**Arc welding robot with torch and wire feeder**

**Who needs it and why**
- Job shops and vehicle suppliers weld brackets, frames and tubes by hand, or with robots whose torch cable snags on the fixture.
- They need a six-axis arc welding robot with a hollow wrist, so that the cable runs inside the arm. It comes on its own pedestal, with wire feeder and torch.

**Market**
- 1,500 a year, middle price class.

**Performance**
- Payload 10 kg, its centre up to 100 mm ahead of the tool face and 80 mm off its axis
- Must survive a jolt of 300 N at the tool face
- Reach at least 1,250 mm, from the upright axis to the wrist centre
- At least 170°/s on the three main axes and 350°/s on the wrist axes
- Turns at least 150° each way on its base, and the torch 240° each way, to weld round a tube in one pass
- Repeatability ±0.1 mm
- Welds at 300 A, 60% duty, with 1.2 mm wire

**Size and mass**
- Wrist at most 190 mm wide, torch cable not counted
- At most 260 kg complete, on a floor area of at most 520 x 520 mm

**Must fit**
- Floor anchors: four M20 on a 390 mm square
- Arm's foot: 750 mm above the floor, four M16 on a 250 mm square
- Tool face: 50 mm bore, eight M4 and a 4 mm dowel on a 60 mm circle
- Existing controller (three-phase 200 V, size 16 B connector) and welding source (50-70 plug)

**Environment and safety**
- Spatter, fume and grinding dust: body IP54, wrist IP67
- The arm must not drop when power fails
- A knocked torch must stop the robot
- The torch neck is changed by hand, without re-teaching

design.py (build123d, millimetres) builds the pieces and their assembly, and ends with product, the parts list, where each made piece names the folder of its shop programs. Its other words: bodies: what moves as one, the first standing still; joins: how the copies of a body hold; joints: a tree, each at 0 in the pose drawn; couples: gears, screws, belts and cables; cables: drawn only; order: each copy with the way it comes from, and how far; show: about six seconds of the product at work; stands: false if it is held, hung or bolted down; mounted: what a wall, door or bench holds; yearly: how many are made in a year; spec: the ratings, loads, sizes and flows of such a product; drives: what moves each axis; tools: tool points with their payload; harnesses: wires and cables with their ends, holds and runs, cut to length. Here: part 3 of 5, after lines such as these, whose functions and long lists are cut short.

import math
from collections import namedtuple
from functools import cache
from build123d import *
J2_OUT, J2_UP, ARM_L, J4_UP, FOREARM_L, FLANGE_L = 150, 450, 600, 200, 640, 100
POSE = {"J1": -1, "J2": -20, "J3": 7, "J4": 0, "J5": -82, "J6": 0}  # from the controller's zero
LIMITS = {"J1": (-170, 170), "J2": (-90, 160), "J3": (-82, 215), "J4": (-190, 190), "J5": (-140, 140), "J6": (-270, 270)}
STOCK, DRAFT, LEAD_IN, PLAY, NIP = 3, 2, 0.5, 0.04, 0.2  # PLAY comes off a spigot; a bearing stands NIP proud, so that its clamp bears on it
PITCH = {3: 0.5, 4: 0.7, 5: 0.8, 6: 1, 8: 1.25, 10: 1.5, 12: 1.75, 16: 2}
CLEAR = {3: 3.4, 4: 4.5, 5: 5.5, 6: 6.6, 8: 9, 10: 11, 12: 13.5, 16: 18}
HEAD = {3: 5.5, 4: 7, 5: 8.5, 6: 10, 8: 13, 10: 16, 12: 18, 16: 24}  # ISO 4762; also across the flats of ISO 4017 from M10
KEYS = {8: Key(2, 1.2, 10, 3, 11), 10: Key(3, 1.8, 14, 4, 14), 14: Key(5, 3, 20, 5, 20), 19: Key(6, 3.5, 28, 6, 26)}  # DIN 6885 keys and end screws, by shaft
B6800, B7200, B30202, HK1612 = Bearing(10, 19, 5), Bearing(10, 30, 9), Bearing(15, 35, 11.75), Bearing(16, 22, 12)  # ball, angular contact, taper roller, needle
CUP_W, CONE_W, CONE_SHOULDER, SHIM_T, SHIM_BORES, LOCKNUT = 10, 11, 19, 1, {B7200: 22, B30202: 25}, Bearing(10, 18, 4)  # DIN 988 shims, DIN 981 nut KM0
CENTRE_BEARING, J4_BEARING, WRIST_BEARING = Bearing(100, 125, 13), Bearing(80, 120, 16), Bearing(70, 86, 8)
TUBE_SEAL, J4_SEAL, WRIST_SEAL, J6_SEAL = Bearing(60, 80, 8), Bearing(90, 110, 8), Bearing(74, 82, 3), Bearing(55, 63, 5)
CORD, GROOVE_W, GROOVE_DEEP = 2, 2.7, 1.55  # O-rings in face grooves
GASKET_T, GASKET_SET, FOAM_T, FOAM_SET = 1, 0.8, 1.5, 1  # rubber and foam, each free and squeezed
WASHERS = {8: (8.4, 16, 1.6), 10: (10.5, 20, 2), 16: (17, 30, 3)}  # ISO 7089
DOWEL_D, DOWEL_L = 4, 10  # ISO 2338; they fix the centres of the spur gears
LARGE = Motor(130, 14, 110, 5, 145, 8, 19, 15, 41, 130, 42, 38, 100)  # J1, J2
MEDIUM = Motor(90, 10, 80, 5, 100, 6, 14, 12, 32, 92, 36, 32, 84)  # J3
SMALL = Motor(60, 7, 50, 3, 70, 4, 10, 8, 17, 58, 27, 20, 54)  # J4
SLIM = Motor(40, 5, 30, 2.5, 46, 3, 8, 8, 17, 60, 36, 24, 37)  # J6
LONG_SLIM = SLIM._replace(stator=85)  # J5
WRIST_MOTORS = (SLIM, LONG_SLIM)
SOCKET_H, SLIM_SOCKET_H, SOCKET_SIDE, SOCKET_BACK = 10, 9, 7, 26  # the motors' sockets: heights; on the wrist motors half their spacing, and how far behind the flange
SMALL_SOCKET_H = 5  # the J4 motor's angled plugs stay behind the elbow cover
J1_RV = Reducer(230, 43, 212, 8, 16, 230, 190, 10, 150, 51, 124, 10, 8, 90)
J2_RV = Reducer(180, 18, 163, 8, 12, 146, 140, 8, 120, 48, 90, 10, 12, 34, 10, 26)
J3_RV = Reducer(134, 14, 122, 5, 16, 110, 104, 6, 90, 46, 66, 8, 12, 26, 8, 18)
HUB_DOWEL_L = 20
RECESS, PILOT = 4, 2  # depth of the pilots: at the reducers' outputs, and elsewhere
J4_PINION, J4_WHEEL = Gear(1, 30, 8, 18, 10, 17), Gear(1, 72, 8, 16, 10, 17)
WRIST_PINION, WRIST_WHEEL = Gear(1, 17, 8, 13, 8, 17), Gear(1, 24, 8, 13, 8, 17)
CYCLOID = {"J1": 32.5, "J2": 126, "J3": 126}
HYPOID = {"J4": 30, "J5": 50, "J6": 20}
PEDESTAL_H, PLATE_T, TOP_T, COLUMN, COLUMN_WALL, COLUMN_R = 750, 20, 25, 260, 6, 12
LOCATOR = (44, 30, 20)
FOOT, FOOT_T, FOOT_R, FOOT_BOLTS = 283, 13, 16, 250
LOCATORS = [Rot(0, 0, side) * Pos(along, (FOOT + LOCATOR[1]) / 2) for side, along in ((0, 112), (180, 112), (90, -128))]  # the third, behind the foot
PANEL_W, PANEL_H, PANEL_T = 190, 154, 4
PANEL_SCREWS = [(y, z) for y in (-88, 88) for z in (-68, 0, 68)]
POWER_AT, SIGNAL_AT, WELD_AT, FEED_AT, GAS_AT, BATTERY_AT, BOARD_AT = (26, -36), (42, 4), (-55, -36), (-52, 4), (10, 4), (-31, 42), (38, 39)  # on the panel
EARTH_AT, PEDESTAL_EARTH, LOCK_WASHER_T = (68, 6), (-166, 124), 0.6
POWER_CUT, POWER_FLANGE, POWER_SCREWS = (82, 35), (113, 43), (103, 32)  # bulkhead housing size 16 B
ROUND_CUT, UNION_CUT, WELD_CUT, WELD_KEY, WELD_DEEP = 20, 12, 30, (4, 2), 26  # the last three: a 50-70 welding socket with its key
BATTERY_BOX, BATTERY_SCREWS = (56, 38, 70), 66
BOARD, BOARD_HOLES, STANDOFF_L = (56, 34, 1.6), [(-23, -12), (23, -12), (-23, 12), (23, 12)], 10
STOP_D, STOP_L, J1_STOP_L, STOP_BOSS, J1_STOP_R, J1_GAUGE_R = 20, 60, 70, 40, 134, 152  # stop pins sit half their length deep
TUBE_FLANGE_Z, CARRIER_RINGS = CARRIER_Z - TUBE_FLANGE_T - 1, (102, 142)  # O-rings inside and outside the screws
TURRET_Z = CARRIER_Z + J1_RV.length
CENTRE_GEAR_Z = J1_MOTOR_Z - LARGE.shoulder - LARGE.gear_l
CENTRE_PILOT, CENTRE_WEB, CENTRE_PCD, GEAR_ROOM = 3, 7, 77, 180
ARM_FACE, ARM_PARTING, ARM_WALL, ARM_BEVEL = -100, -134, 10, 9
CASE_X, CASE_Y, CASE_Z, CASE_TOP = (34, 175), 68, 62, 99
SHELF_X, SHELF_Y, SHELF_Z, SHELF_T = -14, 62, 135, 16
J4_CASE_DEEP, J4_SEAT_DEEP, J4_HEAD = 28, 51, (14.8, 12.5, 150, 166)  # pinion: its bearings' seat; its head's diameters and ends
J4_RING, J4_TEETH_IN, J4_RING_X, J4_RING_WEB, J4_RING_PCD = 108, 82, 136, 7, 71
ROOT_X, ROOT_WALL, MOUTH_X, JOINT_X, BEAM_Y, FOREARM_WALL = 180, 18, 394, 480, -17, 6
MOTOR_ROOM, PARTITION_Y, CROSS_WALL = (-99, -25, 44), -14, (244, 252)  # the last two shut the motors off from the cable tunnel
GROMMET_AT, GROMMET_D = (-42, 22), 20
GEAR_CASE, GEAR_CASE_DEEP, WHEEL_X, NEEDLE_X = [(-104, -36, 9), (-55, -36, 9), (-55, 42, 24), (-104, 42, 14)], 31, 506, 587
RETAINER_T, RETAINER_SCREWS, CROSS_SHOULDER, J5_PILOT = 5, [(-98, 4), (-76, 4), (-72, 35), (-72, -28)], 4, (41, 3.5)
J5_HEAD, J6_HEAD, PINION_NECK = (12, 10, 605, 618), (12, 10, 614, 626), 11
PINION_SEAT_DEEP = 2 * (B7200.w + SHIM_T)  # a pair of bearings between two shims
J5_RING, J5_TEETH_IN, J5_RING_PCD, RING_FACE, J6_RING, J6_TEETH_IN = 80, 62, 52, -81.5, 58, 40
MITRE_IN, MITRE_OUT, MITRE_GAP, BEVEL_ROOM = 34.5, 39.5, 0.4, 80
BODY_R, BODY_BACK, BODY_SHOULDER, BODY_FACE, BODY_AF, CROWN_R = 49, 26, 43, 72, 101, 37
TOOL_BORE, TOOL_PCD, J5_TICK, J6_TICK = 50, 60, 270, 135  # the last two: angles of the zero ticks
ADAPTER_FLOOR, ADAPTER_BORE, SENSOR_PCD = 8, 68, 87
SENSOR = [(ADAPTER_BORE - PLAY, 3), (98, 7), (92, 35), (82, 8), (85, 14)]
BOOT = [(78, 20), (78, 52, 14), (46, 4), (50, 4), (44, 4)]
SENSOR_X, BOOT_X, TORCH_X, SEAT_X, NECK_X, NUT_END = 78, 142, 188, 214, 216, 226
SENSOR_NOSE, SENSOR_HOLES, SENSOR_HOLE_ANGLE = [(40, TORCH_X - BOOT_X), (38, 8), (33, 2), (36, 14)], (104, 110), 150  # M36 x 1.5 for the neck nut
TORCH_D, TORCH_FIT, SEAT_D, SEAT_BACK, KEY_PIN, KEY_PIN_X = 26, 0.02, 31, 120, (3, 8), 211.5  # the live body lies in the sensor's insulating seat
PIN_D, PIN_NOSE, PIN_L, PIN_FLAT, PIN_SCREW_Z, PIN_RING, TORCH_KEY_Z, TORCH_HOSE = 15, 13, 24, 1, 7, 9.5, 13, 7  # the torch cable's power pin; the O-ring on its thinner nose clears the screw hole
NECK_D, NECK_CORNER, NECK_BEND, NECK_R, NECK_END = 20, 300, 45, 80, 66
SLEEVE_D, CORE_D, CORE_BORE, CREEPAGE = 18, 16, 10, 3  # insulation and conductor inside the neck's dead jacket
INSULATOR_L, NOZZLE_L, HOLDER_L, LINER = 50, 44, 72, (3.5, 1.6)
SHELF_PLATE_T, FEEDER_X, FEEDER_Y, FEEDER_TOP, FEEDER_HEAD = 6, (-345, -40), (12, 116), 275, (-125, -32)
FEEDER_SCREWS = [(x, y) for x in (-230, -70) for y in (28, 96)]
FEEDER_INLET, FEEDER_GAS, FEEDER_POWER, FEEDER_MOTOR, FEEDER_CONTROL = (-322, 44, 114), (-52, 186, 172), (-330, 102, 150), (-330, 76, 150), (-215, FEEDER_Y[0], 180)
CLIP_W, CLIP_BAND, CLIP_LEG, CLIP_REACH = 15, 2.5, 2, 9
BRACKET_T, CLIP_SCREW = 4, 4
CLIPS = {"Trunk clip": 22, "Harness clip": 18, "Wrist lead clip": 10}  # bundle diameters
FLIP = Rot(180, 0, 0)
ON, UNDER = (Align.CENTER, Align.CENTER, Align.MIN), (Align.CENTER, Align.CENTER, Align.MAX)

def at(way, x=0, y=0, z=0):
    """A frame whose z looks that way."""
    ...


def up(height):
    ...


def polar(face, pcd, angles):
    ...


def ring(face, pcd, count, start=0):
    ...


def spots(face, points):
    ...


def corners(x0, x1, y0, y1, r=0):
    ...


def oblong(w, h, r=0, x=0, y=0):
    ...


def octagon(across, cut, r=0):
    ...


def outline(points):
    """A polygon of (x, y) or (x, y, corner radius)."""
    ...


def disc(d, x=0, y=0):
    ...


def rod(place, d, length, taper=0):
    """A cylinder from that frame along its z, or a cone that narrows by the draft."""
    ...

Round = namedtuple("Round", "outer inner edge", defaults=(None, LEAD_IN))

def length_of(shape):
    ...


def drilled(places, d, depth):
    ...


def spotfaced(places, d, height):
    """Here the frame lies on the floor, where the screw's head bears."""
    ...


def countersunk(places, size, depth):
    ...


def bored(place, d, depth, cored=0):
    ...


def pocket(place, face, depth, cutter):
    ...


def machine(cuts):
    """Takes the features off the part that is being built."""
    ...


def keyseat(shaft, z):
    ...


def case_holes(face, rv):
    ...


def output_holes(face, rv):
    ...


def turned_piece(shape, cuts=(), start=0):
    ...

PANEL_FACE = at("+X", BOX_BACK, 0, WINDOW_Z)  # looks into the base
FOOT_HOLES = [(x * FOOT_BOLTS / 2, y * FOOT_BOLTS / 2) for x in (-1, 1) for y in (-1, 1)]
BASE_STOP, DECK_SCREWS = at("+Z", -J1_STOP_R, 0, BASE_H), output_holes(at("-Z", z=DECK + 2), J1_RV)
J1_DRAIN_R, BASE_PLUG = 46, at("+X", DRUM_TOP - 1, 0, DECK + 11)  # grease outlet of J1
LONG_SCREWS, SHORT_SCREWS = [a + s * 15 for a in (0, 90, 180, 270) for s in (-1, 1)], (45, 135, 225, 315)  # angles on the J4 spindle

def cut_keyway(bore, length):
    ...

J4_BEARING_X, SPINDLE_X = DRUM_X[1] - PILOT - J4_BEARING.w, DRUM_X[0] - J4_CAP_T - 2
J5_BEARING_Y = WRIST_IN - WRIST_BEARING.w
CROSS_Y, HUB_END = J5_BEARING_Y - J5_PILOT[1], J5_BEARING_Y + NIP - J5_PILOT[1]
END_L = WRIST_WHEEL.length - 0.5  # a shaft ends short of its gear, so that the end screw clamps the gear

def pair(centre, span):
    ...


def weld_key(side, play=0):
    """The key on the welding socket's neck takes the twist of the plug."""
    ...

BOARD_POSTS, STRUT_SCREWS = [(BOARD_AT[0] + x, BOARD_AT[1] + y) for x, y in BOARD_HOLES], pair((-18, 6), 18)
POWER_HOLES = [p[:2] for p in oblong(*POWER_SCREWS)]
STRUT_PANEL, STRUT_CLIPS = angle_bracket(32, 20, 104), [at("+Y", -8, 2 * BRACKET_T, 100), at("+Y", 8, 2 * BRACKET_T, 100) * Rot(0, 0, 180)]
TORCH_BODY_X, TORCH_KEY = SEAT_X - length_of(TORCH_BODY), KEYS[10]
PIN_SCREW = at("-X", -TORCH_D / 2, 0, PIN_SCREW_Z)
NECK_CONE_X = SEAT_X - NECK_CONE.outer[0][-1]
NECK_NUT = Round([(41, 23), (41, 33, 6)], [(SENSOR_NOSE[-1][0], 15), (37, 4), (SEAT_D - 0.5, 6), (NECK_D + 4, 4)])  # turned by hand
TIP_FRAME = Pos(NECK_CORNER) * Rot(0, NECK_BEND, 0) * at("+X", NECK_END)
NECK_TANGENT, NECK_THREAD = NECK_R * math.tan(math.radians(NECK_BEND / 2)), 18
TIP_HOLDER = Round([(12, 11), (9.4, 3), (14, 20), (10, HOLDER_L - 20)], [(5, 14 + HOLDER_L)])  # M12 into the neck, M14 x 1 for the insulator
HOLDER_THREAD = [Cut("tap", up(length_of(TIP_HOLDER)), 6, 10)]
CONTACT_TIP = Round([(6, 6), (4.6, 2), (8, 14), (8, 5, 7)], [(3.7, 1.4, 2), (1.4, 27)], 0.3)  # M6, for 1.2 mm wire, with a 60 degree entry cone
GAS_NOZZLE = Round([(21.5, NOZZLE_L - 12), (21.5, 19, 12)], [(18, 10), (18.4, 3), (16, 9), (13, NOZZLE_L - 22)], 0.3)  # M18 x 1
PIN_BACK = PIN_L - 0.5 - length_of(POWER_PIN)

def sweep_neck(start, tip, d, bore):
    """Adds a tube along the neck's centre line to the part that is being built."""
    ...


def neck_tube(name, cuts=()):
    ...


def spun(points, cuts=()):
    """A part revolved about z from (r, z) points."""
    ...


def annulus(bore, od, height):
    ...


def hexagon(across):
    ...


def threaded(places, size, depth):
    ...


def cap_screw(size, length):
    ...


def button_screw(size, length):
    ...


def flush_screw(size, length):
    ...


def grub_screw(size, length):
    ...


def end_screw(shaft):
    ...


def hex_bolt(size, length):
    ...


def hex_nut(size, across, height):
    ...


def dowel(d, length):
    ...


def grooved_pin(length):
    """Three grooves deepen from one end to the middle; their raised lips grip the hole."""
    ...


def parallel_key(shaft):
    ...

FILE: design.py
def o_ring(mean):
    with BuildPart() as part:
        Torus(mean / 2, CORD / 2)
    return part.part


def face_groove(mean, way):
    """Points of an O-ring groove in the face z = 0, going outward."""
    a, b = (mean - GROOVE_W) / 2, (mean + GROOVE_W) / 2
    return [(a, 0), (a, way * GROOVE_DEEP), (b, way * GROOVE_DEEP), (b, 0)]


def raceway(r, w):
    return [(r, 0.3 * w), (r - 0.15 * w, 0.4 * w), (r - 0.15 * w, 0.6 * w), (r, 0.7 * w)]


def inner_ring(bearing):
    land = (bearing.bore + 0.36 * (bearing.od - bearing.bore)) / 2
    return spun([(bearing.bore / 2, 0), (land, 0), *raceway(land, bearing.w), (land, bearing.w), (bearing.bore / 2, bearing.w)])


def outer_ring(bearing):
    shield, land = ((bearing.bore + f * (bearing.od - bearing.bore)) / 2 for f in (0.36, 0.62))
    return spun([(shield + 0.03, 0.3), (land, 0.3), (land, 0), (bearing.od / 2, 0), (bearing.od / 2, bearing.w), (land, bearing.w), (land, bearing.w - 0.3),
                 (shield + 0.03, bearing.w - 0.3), *raceway(shield + 0.03, bearing.w)[::-1]])


def cup_radius(z):
    return 13.6 + z * math.tan(math.radians(13))


def taper_cup():
    """The back of the cup lies on z = 0."""
    return spun([(cup_radius(0), 0), (B30202.od / 2, 0, 0.6), (B30202.od / 2, CUP_W), (cup_radius(CUP_W), CUP_W)])


def taper_cone():
    """With its rollers and cage as one ring"""
    bore, front, back = B30202.bore / 2, B30202.w - CONE_W, B30202.w
    return spun([(bore, front), (10.1, front), (10.1, 2.2), (cup_radius(2.2) - 0.04, 2.2), (cup_radius(9) - 0.04, 9), (12.4, 9.7), (12.4, back), (bore, back, 0.6)])


def needle_cup():
    lip, race, r, w = HK1612.bore / 2 + 0.4, HK1612.od / 2 - 1, HK1612.od / 2, HK1612.w
    return spun([(lip, 0), (r, 0, 0.8), (r, w, 0.8), (lip, w), (lip, w - 1), (race, w - 1), (race, 1), (lip, 1)])


def needle_cage():
    middle, room = HK1612.bore / 2 + 1, HK1612.w - 2
    with BuildPart() as part:
        revolve(Plane.XZ * outline(corners(middle - 0.4, middle + 0.5, 1.1, HK1612.w - 1.1)), Axis.Z)
        with Locations(up(HK1612.w / 2)), PolarLocations(middle, 22):
            Cylinder(0.99, room - 1.4)
    return part.part


def make_bearing_nut():
    with BuildPart() as part:
        revolve(Plane.XZ * outline([(LOCKNUT.bore / 2, 0), (7, 0), (LOCKNUT.od / 2, 1), (LOCKNUT.od / 2, LOCKNUT.w), (LOCKNUT.bore / 2, LOCKNUT.w)]), Axis.Z)
        with PolarLocations(LOCKNUT.od / 2, 4):
            Box(4, 3, LOCKNUT.w, align=ON, mode=Mode.SUBTRACT)
    return part.part


def lip_seal(seal):
    a, b, w = seal.bore / 2, seal.od / 2, seal.w
    return spun([(a - 0.15, 0.25 * w), (a + 0.25 * (b - a), 0.2 * w), (a + 0.3 * (b - a), 0.7 * w), (b - 0.25 * (b - a), 0.7 * w), (b - 0.25 * (b - a), 0), (b, 0), (b, w), (a + 0.4, w)])


# Servo motors: the flange's face is z = 0, the shaft points up, the sockets lie toward +x
def motor_section(motor):
    corner = motor.pcd / 2 - HEAD[motor.screw] / 2 - 0.75
    return outline(octagon(motor.square - 1, motor.square - 1 - corner * math.sqrt(2), motor.square / 30))


def motor_ring(motor):
    return motor.pilot + 5


def motor_sockets(motor):
    """Mouths of the power and the encoder socket."""
    brake, encoder = -motor.stator - motor.brake / 2, -motor.stator - motor.brake - 0.4 * motor.encoder
    if motor in WRIST_MOTORS:
        return [at("-Z", motor.square / 2 + SOCKET_H / 2, s * SOCKET_SIDE, -SOCKET_BACK) for s in (-1, 1)]
    high = SMALL_SOCKET_H if motor == SMALL else SOCKET_H
    return [at("+X", motor.square / 2 + high, 0, brake), at("+X", motor.cap / 2 + high, 0, encoder)]


def motor_stator(motor):
    with BuildPart() as part:
        extrude(outline(octagon(motor.square, motor.square / 16, motor.square / 30)), -motor.plate)
        extrude(motor_section(motor), -motor.stator)
        Cylinder((motor.pilot - PLAY) / 2, motor.pilot_l, align=ON)
        chamfer(part.faces().sort_by(Axis.Z)[-1].edges(), LEAD_IN)
        machine(bored(up(motor.pilot_l), motor.shaft + 4.06, motor.stator + 5) + bored(up(-2 * motor.plate), motor.square / 2 + 1, motor.stator - 3 * motor.plate)
                + drilled(ring(Location(), motor.pcd, 4, 45), CLEAR[motor.screw], motor.plate))
        if motor in WRIST_MOTORS:
            extrude(up(-SOCKET_BACK) * outline(corners(motor.square / 2 - 2, motor.square / 2 + SLIM_SOCKET_H, 1 - 2 * SOCKET_SIDE, 2 * SOCKET_SIDE - 1, 1)), 16)
        if motor in (LARGE, MEDIUM):
            revolve(Plane.XZ * outline(face_groove(motor_ring(motor), -1)), Axis.Z, mode=Mode.SUBTRACT)
    return part.part


def shaft_end(shaft, z, length):
    """Keyseat and end thread of a shaft whose gear sits from z on."""
    return keyseat(shaft, z + length / 2) + threaded([up(z + length - 0.5)], KEYS[shaft].screw, 2.6 * KEYS[shaft].screw)


def motor_rotor(motor):
    journal, end, drum_ends = motor.shaft / 2 + 2, motor.shoulder + motor.gear_l - 0.5, (motor.plate - motor.stator + 0.05, -2 * motor.plate - 0.05)
    return spun([(0, 1 - motor.stator - motor.brake), (journal, 1 - motor.stator - motor.brake), (journal, drum_ends[0]), (motor.square / 4, drum_ends[0]), (motor.square / 4, drum_ends[1]),
                 (journal, drum_ends[1]), (journal, motor.shoulder), (motor.shaft / 2, motor.shoulder), (motor.shaft / 2, end), (0, end)], shaft_end(motor.shaft, motor.shoulder, motor.gear_l))


def motor_brake(motor):
    with BuildPart() as part:
        extrude(up(-motor.stator) * motor_section(motor), -motor.brake)
        chamfer(part.faces().sort_by(Axis.Z)[-1].edges(), 0.6)
        if motor not in WRIST_MOTORS:
            extrude(motor_sockets(motor)[0] * outline(oblong(0.75 * motor.brake, 0.75 * motor.brake, 3)), -SOCKET_H - 2)
        machine(bored(up(-motor.stator), motor.shaft + 4.5, motor.brake))
    return part.part


def motor_encoder(motor):
    top = -motor.stator - motor.brake
    section = lambda f: outline(octagon(f * motor.cap, 0.27 * f * motor.cap, motor.cap / 20))
    with BuildPart() as part:
        loft([up(top - h * motor.encoder) * section(f) for h, f in ((0, 1), (0.8, 0.98), (1, 0.84))], ruled=True)
        extrude(up(top - motor.encoder) * section(0.66), 1, mode=Mode.SUBTRACT)
        if motor not in WRIST_MOTORS:
            extrude(motor_sockets(motor)[1] * outline(oblong(0.7 * motor.encoder, 0.6 * motor.encoder, 2)), -SOCKET_H - 2)
            machine(spotfaced(ring(at("-Z", z=top - motor.encoder / 4), 0.96 * motor.cap, 4, 45), motor.cap / 10, motor.encoder))
    return part.part


# Cycloidal reducers: the case's mounting face is z = 0; discs, cranks and the two main bearings are inside
def reducer_ring(rv):
    return rv.spigot + 6


def reducer_case(rv):
    bore, top = rv.out / 2 + 0.05, rv.length - RECESS - 2
    return spun([(bore, -rv.spigot_l), ((rv.spigot - PLAY) / 2, -rv.spigot_l), ((rv.spigot - PLAY) / 2, 0), *face_groove(reducer_ring(rv), 1), (rv.od / 2, 0), (rv.od / 2, rv.flange, 1),
                 (rv.body / 2, rv.flange), (rv.body / 2, top, 2), (bore, top), (bore, 28), (bore + 4, 28), (bore + 4, 6), (bore, 6)], drilled(case_holes(up(rv.flange), rv), CLEAR[rv.screw], rv.flange))


def output_threads(rv):
    return threaded(output_holes(up(rv.length), rv), rv.out_screw, 20) + threaded([up(rv.length)], 8, rv.length - 34)  # the last is the grease outlet


def reducer_output(rv):
    r, hole = (rv.out - PLAY) / 2, rv.pinion / 2 + 0.5
    return spun([(hole, -rv.spigot_l), (r, -rv.spigot_l), (r, 6.05), (r + 4, 6.05), (r + 4, 27.95), (r, 27.95), (r, rv.length, LEAD_IN), (0, rv.length), (0, 34), (hole, 34)],
                output_threads(rv) + bored(Pos(rv.dowel_r, 0, rv.length), rv.dowel, HUB_DOWEL_L / 2))


def reducer_input(rv, motor):
    with BuildPart() as part:
        add(annulus(motor.shaft, rv.pinion, motor.gear_l))
        cut_keyway(motor.shaft, motor.gear_l)
    return part.part


J1_CASE_SCREWS, J1_SLEEVE = case_holes(at("-Z", z=9 - J1_RV.flange), J1_RV), (-36, CENTRE_GEAR_Z + CENTRE_PILOT - TURRET_Z)
J1_CARRIER_THREADS, J1_INPUT_THREADS = threaded(output_holes(at("-Z", z=-J1_RV.length), J1_RV), J1_RV.out_screw, 24), threaded(ring(up(J1_SLEEVE[1]), CENTRE_PCD, 6), 5, 12)


def make_j1_reducer_case():
    rv, bore = J1_RV, J1_RV.out / 2 + 0.05
    return spun([(bore, rv.spigot_l), ((rv.spigot - PLAY) / 2, rv.spigot_l), ((rv.spigot - PLAY) / 2, 0), *face_groove(reducer_ring(rv), -1), (rv.od / 2, 0), (rv.od / 2, -rv.flange, 2),
                 (bore, -rv.flange), (bore, -34), (bore + 8, -34), (bore + 8, -2), (bore, -2)], spotfaced(J1_CASE_SCREWS, 14, 9) + drilled(J1_CASE_SCREWS, CLEAR[rv.screw], rv.flange))


def make_j1_reducer_carrier():
    rv, r, hole = J1_RV, (J1_RV.out - PLAY) / 2, J1_RV.pinion / 2 + 0.03
    grooves = [(x, z - rv.length) for mean in CARRIER_RINGS for x, z in face_groove(mean, 1)]
    return spun([(J1_DRAIN_R + 2, -rv.length), *grooves, (r, -rv.length), (r, -33.95), (r + 8, -33.95), (r + 8, -2.05), (r, -2.05), (r, rv.spigot_l), (hole, rv.spigot_l), (hole, -20), (hole + 4, -20), (hole + 4, J1_SLEEVE[0] - 0.05),
                 (32, J1_SLEEVE[0] - 0.05), (32, 5 - rv.length), (J1_DRAIN_R + 2, 5 - rv.length)], J1_CARRIER_THREADS)


def make_j1_reducer_input():
    r, (low, high) = (J1_RV.pinion - PLAY) / 2, J1_SLEEVE
    return spun([(32, low), (r + 4, low), (r + 4, -20.05), (r, -20.05), (r, high), (32, high)], J1_INPUT_THREADS)


# Hypoid and bevel gears
# They are no catalogue gearboxes: a gear shop cuts and laps each pair to the maker's drawing, and shims, chosen at assembly, set its mesh and preload.
def make_j4_hypoid_pinion():
    """Its collar lies between two taper roller bearings, face to face."""
    (d0, d1, start, tip), mouth, journal = J4_HEAD, CASE_Z + J4_CASE_DEEP, SHIM_T + B30202.w
    steps = [(d1, d0, tip - start), (d0, start - mouth - J4_SEAT_DEEP), (B30202.bore, journal), (CONE_SHOULDER, J4_SEAT_DEEP - 2 * journal), (B30202.bore, journal), (J4_WHEEL.bore, END_L)]
    return turned_piece(Round(steps, None, 0), shaft_end(J4_WHEEL.bore, 0, J4_WHEEL.length), mouth - tip)


def wrist_hypoid_pinion(head):
    """A nut clamps a pair of angular contact bearings to its back; a needle bearing runs on it right behind the head."""
    (d0, d1, start, tip), shoulder, front = head, JOINT_X + GEAR_CASE_DEEP + PINION_SEAT_DEEP - SHIM_T, NEEDLE_X + HK1612.w
    steps = [(d1, d0, tip - start), (d0, PINION_NECK, 1), (PINION_NECK, start - front - 4), (PINION_NECK, HK1612.bore, 3), (HK1612.bore, front - shoulder),
             (B7200.bore, shoulder - WHEEL_X), (WRIST_WHEEL.bore, END_L)]
    return turned_piece(Round(steps, None, 0), shaft_end(WRIST_WHEEL.bore, 0, WRIST_WHEEL.length), WHEEL_X - tip)


J4_RING_THREADS = threaded(polar(up(J4_RING_WEB), J4_RING_PCD, SHORT_SCREWS), 4, J4_RING_WEB)
J5_RING_SCREWS, CROSS_END, CROSS_HUB = ring(up(4), J5_RING_PCD, 6), 14, 23
J6_BEVEL_THREADS = threaded(ring(up(BODY_FACE - PILOT - NIP), TOOL_PCD, 4), 4, 10)


def make_j4_ring_gear():
    face = J4_BEARING_X - J4_RING_X
    return spun([(TUBE_SEAL.bore / 2 + 0.02, 0), (46, 0), (46, 1), (J4_RING / 2, 1), (J4_RING / 2, face), (J4_TEETH_IN / 2, face), (J4_TEETH_IN / 2, J4_RING_WEB), (TUBE_SEAL.bore / 2 + 0.02, J4_RING_WEB)],
                J4_RING_THREADS + drilled(polar(up(J4_RING_WEB), J4_RING_PCD, LONG_SCREWS), CLEAR[5], J4_RING_WEB))


def make_j5_ring_gear():
    face, bore = J5_BEARING_Y - RING_FACE, J5_PILOT[0] / 2
    return spun([(bore, 0), (37.5, 0), (37.5, 1), (J5_RING / 2, 1), (J5_RING / 2, face), (J5_TEETH_IN / 2, face), (J5_TEETH_IN / 2, 4), (bore, 4)], countersunk(J5_RING_SCREWS, 4, 4))


def make_j6_ring_gear():
    face = CROSS_Y - RING_FACE
    with BuildPart() as part:
        add(spun([(CROSS_END / 2, 0), (11.5, 0), (11.5, 1), (J6_RING / 2, 1), (J6_RING / 2, face), (J6_TEETH_IN / 2, face),
                  (J6_TEETH_IN / 2, 4.5), (11.5, 4.5), (11.5, CROSS_HUB), (CROSS_END / 2, CROSS_HUB)]))
        cut_keyway(CROSS_END, CROSS_HUB)
    return part.part


MITRE = [(r - MITRE_GAP, r + MITRE_GAP) for r in (MITRE_IN, MITRE_OUT)]  # radius, and distance from the wrist centre


def make_bevel_driver():
    z, collar = lambda distance: distance + CROSS_Y, -2 * B30202.w - CROSS_SHOULDER
    return spun([(0, z(38)), (30.5, z(38)), *((r, z(h)) for r, h in MITRE), (35.5, z(44)), (CONE_SHOULDER / 2, z(45.5)), (CONE_SHOULDER / 2, collar), (B30202.bore / 2, collar), (B30202.bore / 2, -NIP),
                 (CROSS_END / 2, -NIP), (CROSS_END / 2, CROSS_HUB - 0.5), (0, CROSS_HUB - 0.5)], shaft_end(CROSS_END, 0, CROSS_HUB))


def make_bevel_wheel():
    shoulder, end, track = BODY_FACE - WRIST_BEARING.w, BODY_FACE - PILOT - NIP, J6_SEAL.bore / 2
    return spun([(TOOL_BORE / 2 + 0.5, BODY_BACK), (track - 1.2, BODY_BACK), (track, BODY_BACK + 3), (track, 37.5), (31.5, 37.5), *MITRE, (35.5, 44), (29, 46), (29, 55), (37, 58), (37, shoulder),
                 (WRIST_BEARING.bore / 2, shoulder), (WRIST_BEARING.bore / 2, end), (TOOL_BORE / 2, end), (TOOL_BORE / 2, BODY_BACK + 3)], J6_BEVEL_THREADS)


def make_eye_bolt():
    with BuildPart() as part:  # DIN 580 M10
        Cone(12.5, 9, 8, align=ON)
        Cylinder(5, 17, align=UNDER)
        with Locations((0, 0, 22.5)):
            Torus(17.5, 4.9, rotation=(90, 0, 0))
    return part.part


def clip_centre(d):
    return Pos(-d / 2 - CLIP_REACH, 0, d / 2 + CLIP_BAND)


def p_clip(d):
    """The screw stands on the origin; the bundle runs along y."""
    x, _, z = clip_centre(d).position
    with BuildPart() as part:
        extrude(outline([(x, -CLIP_W / 2), (7, -CLIP_W / 2, 5), (7, CLIP_W / 2, 5), (x, CLIP_W / 2)]), CLIP_LEG)
        Hole(CLEAR[CLIP_SCREW] / 2)
        extrude(Plane.XZ * disc(d + 2 * CLIP_BAND - 0.2, x, z), CLIP_W / 2, both=True)
        extrude(Plane.XZ * disc(d, x, z), CLIP_W, both=True, mode=Mode.SUBTRACT)
    return part.part


def make_lead_grommet():
    wall, bore = CROSS_WALL[1] - CROSS_WALL[0], CLIPS["Wrist lead clip"]
    return turned_piece(Round([(GROMMET_D - 2, GROMMET_D + 3, 3), (GROMMET_D, wall), (GROMMET_D + 6, 3)], [(bore, wall + 6)], 0))


def round_socket(d, height):
    """A panel socket: the flange lies on z = 0, the M20 thread points down."""
    return spun([(0, -12), (ROUND_CUT / 2, -12), (ROUND_CUT / 2, 0), (15, 0), (15, 4), (d / 2 - 1.5, 4), (d / 2 - 1.5, 0.3 * height), (d / 2, 0.3 * height), (d / 2, 0.8 * height, 1),
                 (d / 2 - 2, 0.8 * height), (d / 2 - 2, height), (d / 2 - 5, height), (d / 2 - 5, height - 6), (0, height - 6)])


def make_gas_union():
    with BuildPart() as part:
        extrude(hexagon(15), 5)
        Cylinder(5.5, 16, align=ON)
        Cylinder(UNION_CUT / 2, 14, align=UNDER)
        Hole(2)
    return part.part


def make_welding_socket():
    with BuildPart() as part:
        Cylinder(21, 6, align=ON)
        Cylinder(17, 20, align=ON)
        Cylinder(WELD_CUT / 2, 14, align=UNDER)
        extrude(weld_key(-1), 0.5 - PANEL_T)
        Cylinder(10, WELD_DEEP, align=UNDER)
        machine(bored(up(20), 13, 30))
    return part.part


def make_power_socket():
    w, h = POWER_CUT
    with BuildPart() as part:
        extrude(outline(oblong(*POWER_FLANGE, 4)), 4)
        extrude(outline(oblong(w + 10, h + 6, 4)), 28)
        extrude(outline(oblong(w - 1, h - 1, 3)), -10)
        extrude(up(28) * outline(oblong(w, h, 2)), -12, mode=Mode.SUBTRACT)
        machine(drilled(spots(up(4), POWER_HOLES), CLEAR[4], 4))
    return part.part


def make_battery_box():
    w, h, deep = BATTERY_BOX
    with BuildPart() as part:
        extrude(outline(oblong(w, h, 5)), deep)
        fillet(part.faces().sort_by(Axis.Z)[-1].edges(), 3)
        extrude(outline(oblong(BATTERY_SCREWS + 9, 14, 4)), 4)
        Cylinder(UNION_CUT / 2, PANEL_T + 2, align=UNDER)
        machine(drilled(spots(up(4), pair((0, 0), BATTERY_SCREWS)), CLEAR[4], 4))
    return part.part


SENSOR_BACK = SENSOR_X - SENSOR[0][1]
SENSOR_SCREWS = ring(up(SENSOR[0][1] + SENSOR[1][1]), SENSOR_PCD, 6)
SENSOR_L, SEAT_STEP, KEEPER_X = length_of(Round(SENSOR + SENSOR_NOSE)), TORCH_BODY_X - 5, TORCH_X + 4
KEEPER = at("-X", -SENSOR_NOSE[1][0] / 2, 0, KEEPER_X - SENSOR_BACK)  # a nylon screw keeps the body in while the neck is off


def make_collision_sensor():
    bore = [(50, 55), (TORCH_D - 1, SEAT_STEP - SENSOR_BACK - 55), (SEAT_D, SENSOR_BACK + SENSOR_L - SEAT_STEP)]
    side = [Rot(0, 0, SENSOR_HOLE_ANGLE) * at("+X", SENSOR[2][0] / 2, 0, x - SENSOR_BACK) for x in SENSOR_HOLES]
    return turned_piece(Round(SENSOR + SENSOR_NOSE, bore, 0.8), spotfaced(SENSOR_SCREWS, 7.5, 60) + drilled(SENSOR_SCREWS, CLEAR[4], 8) + drilled(side, 3, 3) + threaded([KEEPER], 4, 4))


def make_sensor_seat():
    front = SENSOR_BACK + SENSOR_L
    keyway = pocket(at("-X", TORCH_D / 2 - 1, 0, front - SEAT_BACK), outline(oblong(TORCH_KEY.w + TORCH_FIT, 2 * (front - TORCH_BODY_X) - 8)), 2.3, TORCH_KEY.w)
    return turned_piece(Round([(TORCH_D - 1, SEAT_STEP - SEAT_BACK), (SEAT_D, front - SEAT_STEP)], [(21, TORCH_BODY_X - SEAT_BACK), (TORCH_D, front - TORCH_BODY_X)], 0),
                        keyway + bored(at("-X", -SEAT_D / 2, 0, KEEPER_X - SEAT_BACK), CLEAR[4], 4))


def make_sensor_boot():
    return turned_piece(Round(BOOT, [(72, 19), (72, 46, 13), (40, TORCH_X - BOOT_X - 32)], 0.8))


FEEDER_FLOOR = SHELF_Z + SHELF_PLATE_T
FEEDER_THREADS, FEEDER_OUTLET = threaded([at("-Z", x, y, FEEDER_FLOOR) for x, y in FEEDER_SCREWS], 8, 22), FEEDER_X[1] + 22
INLET_L, FEEDER_PIN = 66, at("-X", FEEDER_OUTLET, 0, J4_UP) * Rot(0, 0, 90)
FEEDER_CLAMP = FEEDER_PIN * up(-PIN_BACK) * PIN_SCREW

def make_wire_feeder():
    (back, front), (right, left) = FEEDER_X, FEEDER_Y
    with BuildPart() as part:
        extrude(at("-Y", y=left) * outline([(back, FEEDER_POWER[2]), (-314, FEEDER_POWER[2]), (-310, FEEDER_FLOOR), (front, FEEDER_FLOOR), (front, FEEDER_TOP - 35, 10),
                                            (front - 35, FEEDER_TOP, 10), (back + 110, FEEDER_TOP, 20), (back, FEEDER_TOP - 70, 10)]), left - right)
        extrude(up(FEEDER_INLET[2]) * outline(corners(back + 2, -260, FEEDER_HEAD[1], 58, 6)), 40)  # wire inlet housing
        extrude(at("-Y", y=right) * outline(corners(FEEDER_HEAD[0], front, J4_UP - 42, J4_UP + 36, 8)), right - FEEDER_HEAD[1])  # feed rolls
        add(at("-Z", *FEEDER_INLET) * spun([(0, 0), (13, 0), (13, 24), (10, 26), (6, INLET_L), (0, INLET_L)]))
        add(rod(at("+X", front, 0, J4_UP), 44, FEEDER_OUTLET - front))  # torch connector
        add(rod(at("+Y", -150, left, 215), 76, 28))  # drive motor
        add(at("+Y", FEEDER_GAS[0], left, FEEDER_GAS[2]) * spun([(0, 0), (11, 0), (11, 34), (0, 34)]))  # gas valve
        extrude(at("-Y", (FEEDER_HEAD[0] + front) / 2, FEEDER_HEAD[1], J4_UP - 3) * outline(oblong(70, 62, 8)), 3)  # their door
        machine(FEEDER_THREADS + threaded([at("+Y", FEEDER_GAS[0], left + 34, FEEDER_GAS[2])], 10, 10))
        machine(bored(FEEDER_PIN * FLIP, 21, -PIN_BACK) + bored(FEEDER_PIN * FLIP, PIN_D, 13 - PIN_BACK) + bored(FEEDER_PIN * FLIP, PIN_NOSE, PIN_L - PIN_BACK)
                + spotfaced([FEEDER_CLAMP], 8, 30) + threaded([FEEDER_CLAMP], 6, 8))  # socket of the power pin
        add(FEEDER_PIN * up(13 - PIN_BACK) * spun([(0, 0), (PIN_D / 2, 0), (PIN_NOSE / 2, 2), (0, 2)]), mode=Mode.SUBTRACT)  # lead-in for its O-ring
    return part.part


def make_gas_fitting():
    with BuildPart() as part:
        extrude(hexagon(15), 10)
        Cylinder(6, FEEDER_GAS[1] - FEEDER_Y[1] - 34, align=ON)
        Cylinder(5, 7, align=UNDER)
        Hole(2)
    return part.part


def make_nozzle_insulator():
    skirt = CREEPAGE + 4  # it reaches over the jacket's end
    return turned_piece(Round([(22, 26 + skirt), (20.5, 2), (22, INSULATOR_L - 28), (18, 10)], [(NECK_D + 0.3, skirt), (14, 22), (12, INSULATOR_L - 12)], 0.2), start=-skirt)


def make_neck_sleeve():
    return neck_tube("Neck sleeve")


def make_neck_liner():
    with BuildPart() as part:  # leads the wire from the cable's liner to the contact tip
        add(at("+X", NECK_CONE_X) * spun([(2.6, -3.5), (6, -3.5), (6, 0), (3.98, 0), (3.98, 10), (LINER[1] / 2, 10), (LINER[1] / 2, 1.5)]))  # nipple with its funnel, caught between neck and torch body
        Box(4 * NECK_CONE_X, 5.6, NECK_D, mode=Mode.INTERSECT)  # the gas passes its two flats
        sweep_neck(NECK_CONE_X + 10, TIP_FRAME * up(HOLDER_L - 8), *LINER)
    return part.part


def make_gas_diffuser():
    return spun(corners(5.1, 7.5, 0, HOLDER_L - INSULATOR_L - 10), drilled(ring(up(13), 10.6, 6), 2, 14))


def make_standoff():
    with BuildPart() as part:
        extrude(hexagon(5.5), STANDOFF_L)
        Cylinder(1.5, PANEL_T, align=UNDER)
        machine(threaded([up(STANDOFF_L)], 3, 7))
    return part.part


BASE = up(PEDESTAL_H) * Rot(0, 0, -90)
TURRET = BASE * Rot(0, 0, POSE["J1"])
ARM = TURRET * Pos(J2_OUT, 0, J2_UP) * Rot(0, POSE["J2"], 0)
ELBOW = ARM * up(ARM_L) * Rot(0, -POSE["J3"], 0)
FOREARM = ELBOW * up(J4_UP) * Rot(POSE["J4"], 0, 0)
WRIST = FOREARM * Pos(FOREARM_L) * Rot(0, -POSE["J5"], 0)
TOOL = WRIST * Pos(FLANGE_L) * Rot(POSE["J6"], 0, 0)


def point(place, *local):
    return [round(v, 4) for v in (place * Pos(*local) if local else place).position]


def heading(place, *local):
    return [round(v, 7) for v in (place * Pos(*(local or (0, 0, 1)))).position - place.position]


# ======== Pieces
YELLOW, DARK, GREY, BLACK, RED = "#f0c814 paint", "#33353c paint", "#b4b2a6 paint", "#18181b paint", "#c4122c plastic"
ALLOY, GEAR_STEEL, MILD, WROUGHT = "aluminium A356", "case-hardening steel 16MnCr5", "mild steel S235", "aluminium 6061-T6"
PIECES, PLACES, BODIES, JOINS, JOINTS, COUPLES = {}, {}, {"base": []}, [], [], []


def made(material, finish, *names):
    PIECES.update({name: {"folder": name.lower().replace(" ", "_"), "material": material, "finish": finish} for name in names})


def thread(place, d, length, pitch=0, male=False):
    return {"male": male, "d": d, "pitch": pitch or PITCH[d], "from": point(place), "to": point(place, 0, 0, -length)}


def threads_of(cuts):
    return [thread(c.place, c.d, c.depth) for c in cuts if c.kind == "tap"]


def buy(name, sold_as, material="steel", finish="ground steel", grams=0, threads=()):
    PIECES[name] = {"bought": sold_as, "material": material, "finish": finish} | ({"grams": grams} if grams else {}) | ({"threads": threads} if threads else {})
    return name


made(MILD, GREY, "Pedestal foot", "Pedestal column", "Pedestal top")
made(MILD, "blackened steel", "Locating block")
made("cast iron", DARK, "Base")
made(ALLOY, YELLOW, "Turret", "Upper arm", "Elbow housing", "Forearm", "Wrist housing", "Wrist body")  # temper T6, from the foundry
made(GEAR_STEEL, "ground steel", "J1 pinion", "Centre gear", "J4 pinion", "J4 wheel", "Wrist pinion", "Wrist wheel")
made("steel C45", "blackened steel", "Cable tube", "J4 spindle", "J6 clamp ring", "Tool flange")
made("steel C45", "steel", "Drive shaft", "Cross spacer")
made("acetal (POM)", "black plastic", "Tube liner")
made("aluminium 5052-H32", YELLOW, "Tunnel cover")
made("steel C45", YELLOW, "J5 hub", "J5 clamp ring")
made(WROUGHT, YELLOW, "J4 clamp ring", "J4 seal cap", "Side cover", "Forearm cover", "Wrist cover")
made(WROUGHT, "aluminium", "Motor carrier", "J4 motor plate", "J6 motor plate", "Feeder plate")
made(WROUGHT, "#2b2b30 paint", "Torch adapter")
made(MILD, YELLOW, "Guide plate", "Elbow cover")
made(MILD, "zinc steel", "Connector panel", "Harness strut", "Riser bracket")
made("structural steel S355", "zinc steel", "J4 retainer", "Wrist retainer")
made("rubber NBR", "black rubber", "Wrist gasket")
made("foam", "black rubber", "Forearm gasket")  # soft closed-cell EPDM, which the thin cover presses all round
made("brass C360", "chrome", "Neck nut")
made("brass C360", "brass", "Torch body", "Neck cone", "Tip holder", "Power pin")
made("copper", "copper", "Torch neck")
made("stainless steel 304", "stainless steel", "Neck jacket", "Neck collar")
made("PTFE", "white plastic", "Neck insulator")
made("copper", "copper", "Contact tip")  # CuCrZr
made("copper", "chrome", "Gas nozzle")
made("FR4", "green plastic", "Encoder board")
TURNED_THREADS = {"Neck nut": (NECK_NUT, {}, {0: 1.5}), "Tip holder": (TIP_HOLDER, {0: 1.75, 2: 1}, {}),
                  "Contact tip": (CONTACT_TIP, {0: 1}, {}), "Gas nozzle": (GAS_NOZZLE, {}, {0: 1})}  # pitch by step, outside and inside
for piece, (shape, outside, inside) in TURNED_THREADS.items():
    PIECES[piece]["threads"] = [thread(up(sum(s[-1] for s in steps[:k + 1])), steps[k][0], steps[k][-1], pitch, steps is shape.outer)
                                for steps, pitches in ((shape.outer, outside), (shape.inner, inside)) for k, pitch in pitches.items()]
PIECES["Tip holder"]["threads"] += threads_of(HOLDER_THREAD)
PIECES["Torch neck"]["threads"] = [thread(TIP_FRAME, 12, NECK_THREAD)]

Rating = namedtuple("Rating", "name watts rated peak amps grams")  # N m at the shaft
RATINGS = {LARGE: Rating("Large motor", 1500, 5.7, 16, 7.5, 9400), MEDIUM: Rating("Elbow motor", 750, 2.4, 7.2, 4, 4200),
           SMALL: Rating("J4 motor", 400, 1.27, 3.8, 2.4, 1600), SLIM: Rating("Wrist motor", 200, 0.48, 1.44, 1.5, 800),
           LONG_SLIM: Rating("J5 motor", 300, 0.75, 1.5, 2.2, 1000)}
for motor, rating in RATINGS.items():
    sold = f"AC servo motor 200 V {rating.watts} W, {motor.square} mm flange, with shaft seal, 24 V spring brake and absolute encoder"
    buy(f"{rating.name} stator", sold, finish=BLACK, grams=0.56 * rating.grams)
    buy(f"{rating.name} rotor", sold, grams=0.2 * rating.grams, threads=threads_of(shaft_end(motor.shaft, motor.shoulder, motor.gear_l)))
    buy(f"{rating.name} brake", sold, finish=BLACK, grams=0.2 * rating.grams)
    buy(f"{rating.name} encoder", sold, "PBT-GF30", RED, 0.04 * rating.grams)
sold = f"hollow two-stage cycloidal reducer {CYCLOID['J1']}:1, 490 N m, with main bearings and oil seal"
buy("J1 reducer case", sold, finish="blackened steel", grams=8200)
buy("J1 reducer carrier", sold, grams=5200, threads=threads_of(J1_CARRIER_THREADS))
buy("J1 reducer input", sold, grams=1400, threads=threads_of(J1_INPUT_THREADS))
for axis, rv, torque, grams in (("J2", J2_RV, 600, (3400, 5200, 200)), ("J3", J3_RV, 245, (1500, 2600, 100))):
    sold = f"two-stage cycloidal reducer {CYCLOID[axis]}:1, {torque} N m, with main bearings, oil seal and input gear"
    buy(f"{axis} reducer case", sold, finish="blackened steel", grams=grams[0])
    buy(f"{axis} reducer output", sold, grams=grams[1], threads=threads_of(output_threads(rv)))
    buy(f"{axis} reducer input", sold, grams=grams[2])
for axis, end, grams in (("J4", J4_WHEEL.bore, (430, 130)), ("J5", WRIST_WHEEL.bore, (195, 140)), ("J6", WRIST_WHEEL.bore, (130, 145))):
    sold = f"high-ratio hypoid reducer set {HYPOID[axis]}:1, {'left' if axis == 'J6' else 'right'} hand, lapped pair"
    buy(f"{axis} ring gear", sold, grams=grams[0], threads=threads_of(J4_RING_THREADS) if axis == "J4" else ())
    buy(f"{axis} hypoid pinion", sold, grams=grams[1], threads=threads_of(shaft_end(end, 0, WRIST_WHEEL.length))
        + ([] if axis == "J4" else [thread(Location(), LOCKNUT.bore, JOINT_X + GEAR_CASE_DEEP + SHIM_T - WHEEL_X + 1.5, 0.75, True)]))
buy("Bearing nut", "slotted bearing nut DIN981 KM0, M10 x 0.75, self-locking", finish="blackened steel", threads=[thread(up(LOCKNUT.w), LOCKNUT.bore, LOCKNUT.w, 0.75)])
sold = "spiral bevel gearbox set 1:1, hollow output with ground seal track, lapped pair"
buy("Bevel driver", sold, grams=280, threads=threads_of(shaft_end(CROSS_END, 0, CROSS_HUB)))
buy("Bevel wheel", sold, grams=450, threads=threads_of(J6_BEVEL_THREADS))
buy("Eye bolt", "eye bolt DIN580 M10, 230 kg, steel C15E, zinc-plated", finish="zinc steel", grams=110, threads=[thread(Location(), 10, 17, male=True)])
for piece, bundle in CLIPS.items():
    buy(piece, f"rubber-dipped steel loop clamp for a {bundle} mm bundle, M{CLIP_SCREW}", finish="black rubber", grams=bundle / 2 + 3)
buy("Lead grommet", f"split rubber grommet for a {GROMMET_D} mm hole and a 10 mm bundle", "rubber NBR", "black rubber")
SOCKET_THREAD = [thread(Location(), ROUND_CUT, 12, 1.5, True)]
buy("Power socket", "heavy-duty panel connector size 16 B, 400 V, modular: 9 contacts 40 A, 29 contacts 10 A and a leading earth", "aluminium", "aluminium", 280)
buy("Signal socket", "circular panel connector, 26 contacts, 60 V 5 A", "brass", "chrome", 60, SOCKET_THREAD)
buy("Feeder socket", "circular panel connector, 6 contacts, 60 V 8 A", "brass", "chrome", 60, SOCKET_THREAD)
buy("Welding socket", "insulated welding panel socket 50-70, 400 A", "brass", "black plastic", 150, [thread(up(-PANEL_T + 0.5), WELD_CUT, 10.5, 1.5, True)])
buy("Welding socket nut", "insulating panel nut M30 x 1.5", "PA6-GF30", "black plastic", 4, [thread(up(6), WELD_CUT, 6, 1.5)])
buy("Tool socket", "circular panel connector with cap, 4 contacts, 60 V 4 A", "brass", "black plastic", 70, SOCKET_THREAD)
buy("Socket nut", "panel nut M20 x 1.5", "brass", "chrome", 6, [thread(up(4), ROUND_CUT, 4, 1.5)])
buy("Gas union", "push-in bulkhead union for 6 mm hose, M12 x 1", "brass", "brass", 20, [thread(Location(), UNION_CUT, 14, 1, True)])
buy("Union nut", "panel nut M12 x 1", "brass", "brass", 3, [thread(up(4), UNION_CUT, 4, 1)])
buy("Gas fitting", "push-in fitting for 6 mm hose, M10", "brass", "chrome", 25, [thread(Location(), 10, 7, male=True)])
buy("Battery box", "panel battery box with lid and 4 alkaline cells, 6 V", "ABS", "black plastic", 180)
buy("Standoff", "hexagon standoff M3 x 10, male and female", "brass", "brass", 2, [thread(Location(), 3, PANEL_T, male=True), thread(up(STANDOFF_L), 3, 7)])
sold = "torch collision sensor for hollow wrists, spring-centred, insulated torch seat, 24 V opening contact with leads, boot"
buy("Collision sensor", sold, "aluminium", "aluminium", 850, [thread(up(SENSOR_L), *SENSOR_NOSE[-1], 1.5, True), thread(KEEPER, 4, 4)])
buy("Sensor seat", sold, "PPS-GF40", "black plastic", 30)
buy("Sensor boot", sold, "rubber", "#2a2c33 rubber", 60)
buy("Wire feeder", "four-roll robot wire feeder 24 V 90 W, 0.8 to 1.6 mm, with gas valve and insulating feet", "PA6-GF30", "black plastic", 5600,
    threads_of(FEEDER_THREADS) + [thread(at("+Y", FEEDER_GAS[0], FEEDER_Y[1] + 34, FEEDER_GAS[2]), 10, 10), thread(FEEDER_CLAMP, 6, 6)])


# ======== Where each copy sits. Each function gives its steps of the order of assembly.
STANDARD = {}  # name: function and sizes of a standard part


def copy_of(name, body, place):
    PLACES.setdefault(name, []).append(place)
    BODIES.setdefault(body, []).append(last(name))
    return last(name)


def last(name):
    return f"{name}-{len(PLACES[name])}"


def put(name, body, places, side=1, travel=60):
    """Copies that come in against their own z (side 1) or along it."""
    places = places if isinstance(places, list) else [places]
    return [{"put": [copy_of(name, body, p) for p in places], "from": heading(places[0], 0, 0, side), "travel": travel}]


def unit(parts, place, side=1, travel=60):
    return [{"put": [copy_of(name, body, place) for name, body in parts], "from": heading(place, 0, 0, side), "travel": travel}]


def group(name, steps, way, travel=120):
    return [{"group": name, "steps": steps}, {"put": [f"@{name}"], "from": way, "travel": travel}]


def standard(name, sold_as, maker, *sizes, **facts):
    STANDARD[name], PIECES[name] = (maker, sizes), {"bought": sold_as, **facts}
    return name


def standard_part(name):
    maker, sizes = STANDARD[name]
    return maker(*sizes)


SCREWS = {cap_screw: ("Cap screw", "ISO4762"), button_screw: ("Button screw", "ISO7380"), flush_screw: ("Countersunk screw", "ISO10642"),
          grub_screw: ("Grease plug", "ISO4026"), hex_bolt: ("Hexagon bolt", "ISO4017")}


def screws(size, length, body, frame, places, kind=cap_screw, sunk=12):
    title, norm = SCREWS[kind]
    name = standard(f"{title} M{size}x{length}", f"{norm} M{size}x{length}", kind, size, length, finish="zinc steel" if kind is hex_bolt else "blackened steel")
    return put(name, body, [frame * p for p in places], travel=length + sunk)


def washers(size, body, frame, places):
    return put(standard(f"Washer M{size}", f"ISO7089 M{size}", annulus, *WASHERS[size]), body, [frame * p for p in places])


def set_screw(body, place):
    return put(standard("Set screw M6x6", "ISO4026 M6x6", grub_screw, 6, 6, finish="blackened steel"), body, place, travel=30)


def driven_in(name, length, body, places, holder):
    steps = put(name, body, places, travel=length + 10)
    JOINS.extend([copy, holder, "press"] for copy in steps[0]["put"])
    return steps


def pin(d, length, body, places, holder):
    return driven_in(standard(f"Dowel {d}x{length}", f"ISO2338 {d}x{length}", dowel, d, length), length, body, places, holder)


def dowels(body, faces, holder, proud=DOWEL_L / 2):
    return pin(DOWEL_D, DOWEL_L, body, [face * up(proud - DOWEL_L) for face in faces], holder)


def shim(size, body, place):
    name = f"{SHIM_BORES[size]}x{size.od}x{SHIM_T}"
    return put(standard(f"Shim {name}", f"shim ring DIN988 {name}", annulus, SHIM_BORES[size], size.od - 0.1, SHIM_T, material="spring steel", finish="steel"), body, place, travel=90)


def taper_bearing(inner, outer, place, side=1, travel=60):
    sold_as, facts = f"taper roller bearing 30202, {B30202.bore} x {B30202.od} x {B30202.w}", {"material": "bearing steel", "finish": "ground steel"}
    return unit([(standard("Bearing 30202 inner ring", sold_as, taper_cone, grams=34, **facts), inner),
                 (standard("Bearing 30202 outer ring", sold_as, taper_cup, grams=16, **facts), outer)], place, side, travel)


def bearing(name, kind, size, inner, outer, place, side=1, travel=60):
    sold_as = kind if kind.startswith("BEARING") else f"{kind} {size.bore} x {size.od} x {size.w}"
    grams = (size.od ** 2 - size.bore ** 2) * size.w / 200
    facts = lambda share: {} if kind.startswith("BEARING") else {"material": "bearing steel", "finish": "ground steel", "grams": round(share * grams)}
    return unit([(standard(f"{name} inner ring", sold_as, inner_ring, size, **facts(0.3)), inner), (standard(f"{name} outer ring", sold_as, outer_ring, size, **facts(0.7)), outer)], place, side, travel)


SEAL_KINDS = {J6_SEAL: "sealing ring G {} x {} x {}, single lip without spring, nbr",
              WRIST_SEAL: "thin lip seal {} x {} x {} without spring, nbr on a steel ring, moulded to the robot maker's size"}  # the others are to DIN 3760


def seal(name, size, body, place, holder, side=1):
    sold_as = SEAL_KINDS.get(size, "rotary shaft seal {} x {} x {}, type A, nbr").format(*size)
    steps = put(standard(name, sold_as, lip_seal, size, material="rubber NBR", finish="black rubber"), body, place, side, 80)
    JOINS.append([last(name), holder, "press"])
    return steps


def face_ring(mean, body, face):
    return put(standard(f"O-ring {mean - CORD}x{CORD}", f"ORING {mean - CORD}x{CORD}", o_ring, mean), body, face * up(GROOVE_DEEP / 2), travel=20)


def key_at(body, place, shaft):
    key = KEYS[shaft]
    size = f"{key.w}x{key.w}x{key.length}"
    standard(f"Key {size}", f"parallel key DIN6885 A {size.replace('x', ' x ')}, steel C45", parallel_key, shaft, material="steel C45", finish="steel")
    return put(f"Key {size}", body, place * Rot(0, 0, 90), travel=key.w + 2)


def shaft_key(body, place, shaft, length):
    return key_at(body, place * at("+X", shaft / 2 - KEYS[shaft].sunk, 0, length / 2), shaft)


def keyed(name, body, place, shaft, length):
    return shaft_key(body, place, shaft, length) + end_gear(name, body, place, shaft, length)


def end_gear(name, body, place, shaft, length):
    """A gear on a shaft's end, with its end screw."""
    key = KEYS[shaft]
    standard(f"End screw M{key.screw}", f"cap screw M{key.screw} with captive washer {key.washer}", end_screw, shaft, material="steel", finish="blackened steel",
             threads=[thread(Location(), key.screw, 2 * key.screw, male=True)])
    return put(name, body, place, travel=length + 20) + put(f"End screw M{key.screw}", body, place * up(length), travel=25)


def meshed(place, gear, mate, mate_gear):
    """The place turned about its axis until its teeth enter the mate's gaps."""
    bearing_of = lambda a, b: math.degrees(math.atan2(*reversed(tuple((a.inverse() * b).position)[:2])))
    sense = round(Plane(place).z_dir.dot(Plane(mate).z_dir))
    return place * Rot(0, 0, (bearing_of(place, mate) - (180 - sense * bearing_of(mate, place) * mate_gear.teeth) / gear.teeth) % (360 / gear.teeth))


def hinge(name, on, moves, place):
    JOINTS.append({"name": name, "type": "hinge", "on": on, "moves": moves, "at": point(place), "axis": heading(place)}
                  | ({"range": [limit - POSE[name] for limit in LIMITS[name]]} if name in LIMITS else {}))


MOTORS = {}  # axis: size, place, copies


def servo(axis, motor, body, face, gear, screw_l, sockets=0, phase=None):
    """A motor with its gear, screwed to that face; sockets turns it about its axis."""
    place, name, rotor = face * FLIP * Rot(0, 0, sockets), RATINGS[motor].name, f"{axis} rotor"
    shaft = phase(place) if phase else place
    steps = unit([(f"{name} {part}", body) for part in ("stator", "brake", "encoder")], place)
    steps[0]["put"].append(copy_of(f"{name} rotor", rotor, shaft))
    MOTORS[axis] = (motor, place, steps[0]["put"])
    hinge(rotor, body, rotor, place)
    steps += keyed(gear, rotor, shaft * up(motor.shoulder), motor.shaft, motor.gear_l)
    return ((face_ring(motor_ring(motor), body, face) if motor in (LARGE, MEDIUM) else []) + group(f"{axis} motor", steps, heading(face), 140)
            + screws(motor.screw, screw_l, body, face, ring(up(motor.plate), motor.pcd, 4, 45)))


def reducer(axis, rv, housing, face, hub):
    """Its output turns with that hub of the upper arm."""
    output = ARM * up(hub) * at("-Y", y=ARM_FACE - RECESS + rv.length)
    steps = face_ring(reducer_ring(rv), housing, face) + put(f"{axis} reducer case", housing, face)
    steps[-1]["put"].append(copy_of(f"{axis} reducer output", "upper arm", output))
    return (steps + screws(rv.screw, 5 * round((rv.flange + 2 * rv.screw) / 5), housing, face, case_holes(up(rv.flange), rv)) + screws(8, 8, "upper arm", output, [up(rv.length)], grub_screw)
            + pin(rv.dowel, HUB_DOWEL_L, "upper arm", output * Pos(rv.dowel_r, 0, rv.length - HUB_DOWEL_L / 2), last(f"{axis} reducer output")))


def hub_screws(rv, hub, length):
    """At the reducer maker's torque, friction alone holds an emergency stop: 3080 N m on J2, 1430 on J3."""
    places = output_holes(at("-Y", 0, hub[3], hub[0]), rv)
    return washers(rv.out_screw, "upper arm", ARM, places) + screws(rv.out_screw, length, "upper arm", ARM, [p * up(WASHERS[rv.out_screw][2]) for p in places])


def stops(body, places, holder, length=STOP_L):
    """Unhardened pins, driven in by their grooved half. One is met only past the controller's limit, takes up a runaway by bending, and is then changed."""
    name = standard(f"Stop pin {STOP_D}x{length}", f"half-length grooved pin ISO8741 {STOP_D} x {length}", grooved_pin, length, material="steel", finish="blackened steel")
    return driven_in(name, length, body, [p * up(-length / 2) for p in places], holder)


HOLDS = {}


def clip(hold, name, body, place, screw_l=6):
    steps = put(name, body, place, travel=30) + screws(CLIP_SCREW, screw_l, body, place, [up(CLIP_LEG)], button_screw)
    HOLDS[hold] = {"by": last(name), "at": point(place * clip_centre(CLIPS[name])), "along": heading(place, 0, 1, 0)}
    return steps


def lock_washers(body, places):
    """Their teeth cut through paint and zinc, and earth the piece."""
    return put(standard("Lock washer", "serrated lock washer DIN6798 A 5.3", annulus, 5.3, 10, LOCK_WASHER_T, material="spring steel", finish="zinc steel"), body, places, travel=20)


def bulkhead(name, nut, body, place, t):
    return put(name, body, place) + put(nut, body, place * up(-t) * FLIP, travel=20)


def lid(name, body, face, t, points, size, length, gap=GASKET_SET):
    return (put(f"{name} gasket", body, face) + put(f"{name} cover", body, face * up(gap))
            + screws(size, length, body, face, spots(up(gap + t), points), button_screw))


def j4_pinion_unit(place):
    """The inner shim sets the mesh, the outer one the preload."""
    body = "J4 pinion shaft"
    hinge(body, "elbow", body, place)
    shaft = (put("J4 hypoid pinion", body, place) + taper_bearing(body, "elbow", place * up(SHIM_T - J4_SEAT_DEEP), -1) + taper_bearing(body, "elbow", place * up(-SHIM_T) * FLIP, -1)
             + shaft_key(body, place, J4_WHEEL.bore, J4_WHEEL.length))
    return shim(B30202, "elbow", place * up(-J4_SEAT_DEEP)) + group("J4 pinion unit", shaft, heading(place), 160) + shim(B30202, "elbow", place * up(-SHIM_T))


def wrist_pinion_unit(axis, mouth, wheel):
    """The matched bearings stand back to back, so that the nut preloads them. The inner shim sets the mesh; the outer one is chosen so that the retainer clamps the outer rings."""
    body, facts, sold_as = f"{axis} pinion shaft", {"material": "bearing steel", "finish": "ground steel"}, "needle sleeve with cage to DIN 618-1, {} x {} x {}".format(*HK1612)
    hinge(body, "forearm", body, wheel)
    steps = unit([(standard("Needle bearing cup", sold_as, needle_cup, grams=7, **facts), "forearm"), (standard("Needle bearing needles", sold_as, needle_cage, grams=5, **facts), "forearm")],
                 wheel * up(WHEEL_X - NEEDLE_X - HK1612.w), travel=130)
    JOINS.append([last("Needle bearing cup"), "Wrist housing-1", "press"])
    shaft = put(f"{axis} hypoid pinion", body, wheel)
    for k in (2, 1):
        shaft += bearing("Bearing 7200", "angular contact ball bearing 7200 B, matched,", B7200, body, "forearm", mouth * up(-SHIM_T - k * B7200.w))
    shaft += put("Bearing nut", body, mouth * up(-SHIM_T)) + shaft_key(body, wheel, WRIST_WHEEL.bore, WRIST_WHEEL.length)
    return steps + shim(B7200, "forearm", mouth * up(-PINION_SEAT_DEEP)) + group(f"{axis} pinion unit", shaft, heading(wheel), 160) + shim(B7200, "forearm", mouth * up(-SHIM_T))


def pedestal_and_base():
    steps = put("Pedestal foot", "base", Location()) + put("Pedestal column", "base", up(PLATE_T)) + put("Pedestal top", "base", BASE * up(-TOP_T))
    JOINS.extend([["Pedestal column-1", plate, "weld"] for plate in ("Pedestal foot-1", "Pedestal top-1")])  # MAG fillets all round
    steps += put("Locating block", "base", [BASE * p for p in LOCATORS]) + screws(12, 35, "base", BASE * up(LOCATOR[2]), LOCATORS, hex_bolt) + screws(6, 10, "base", BASE, [Pos(*PEDESTAL_EARTH)])
    base = put("Base", "base", BASE) + stops("base", [BASE * BASE_STOP], "Base-1", J1_STOP_L) + screws(8, 8, "base", BASE, [BASE_PLUG], grub_screw) + turret_on_base()
    steps += group("base", base, [0, 0, 1]) + washers(16, "base", BASE, spots(up(FOOT_T), FOOT_HOLES))
    return steps + screws(16, 30, "base", BASE, spots(up(FOOT_T + WASHERS[16][2]), FOOT_HOLES), hex_bolt)


def panel_unit():
    """It comes last but for the torch, on the ends of the harnesses."""
    inside = BASE * PANEL_FACE
    outside = lambda spot: inside * Pos(*spot, -PANEL_T) * FLIP
    strut = inside * Pos(-18, -6) * Rot(0, 0, 180)
    panel = put("Connector panel", "base", inside * up(-PANEL_T))
    for name, spot, points in (("Power socket", POWER_AT, POWER_HOLES), ("Battery box", BATTERY_AT, pair((0, 0), BATTERY_SCREWS))):
        panel += put(name, "base", outside(spot)) + screws(4, 8, "base", outside(spot), spots(up(4), points))
    for name, spot in (("Signal socket", SIGNAL_AT), ("Welding socket", WELD_AT), ("Feeder socket", FEED_AT)):
        panel += bulkhead(name, "Welding socket nut" if spot == WELD_AT else "Socket nut", "base", outside(spot), PANEL_T)
    panel += bulkhead("Gas union", "Union nut", "base", outside(GAS_AT), PANEL_T)
    panel += lock_washers("base", outside(EARTH_AT)) + screws(5, 12, "base", outside(EARTH_AT), [up(LOCK_WASHER_T)])  # earth stud
    panel += lock_washers("base", inside * Pos(*EARTH_AT)) + put(standard("Nut M5", "ISO4032 M5", hex_nut, 5, 8, 4.7), "base", inside * Pos(*EARTH_AT, LOCK_WASHER_T))
    panel += put("Standoff", "base", spots(inside, BOARD_POSTS)) + put("Encoder board", "base", inside * Pos(*BOARD_AT, STANDOFF_L))
    panel += screws(3, 6, "base", inside, spots(up(STANDOFF_L + BOARD[2]), BOARD_POSTS))
    panel += put("Harness strut", "base", strut) + screws(4, 8, "base", Location(), [outside(p) for p in STRUT_SCREWS])
    panel += clip("base", "Trunk clip", "base", strut * STRUT_CLIPS[0]) + clip("base supply", "Harness clip", "base", strut * STRUT_CLIPS[1])
    return group("connector panel", panel, heading(inside, 0, 0, -1), 160) + screws(5, 12, "base", Location(), [outside(p) for p in PANEL_SCREWS])
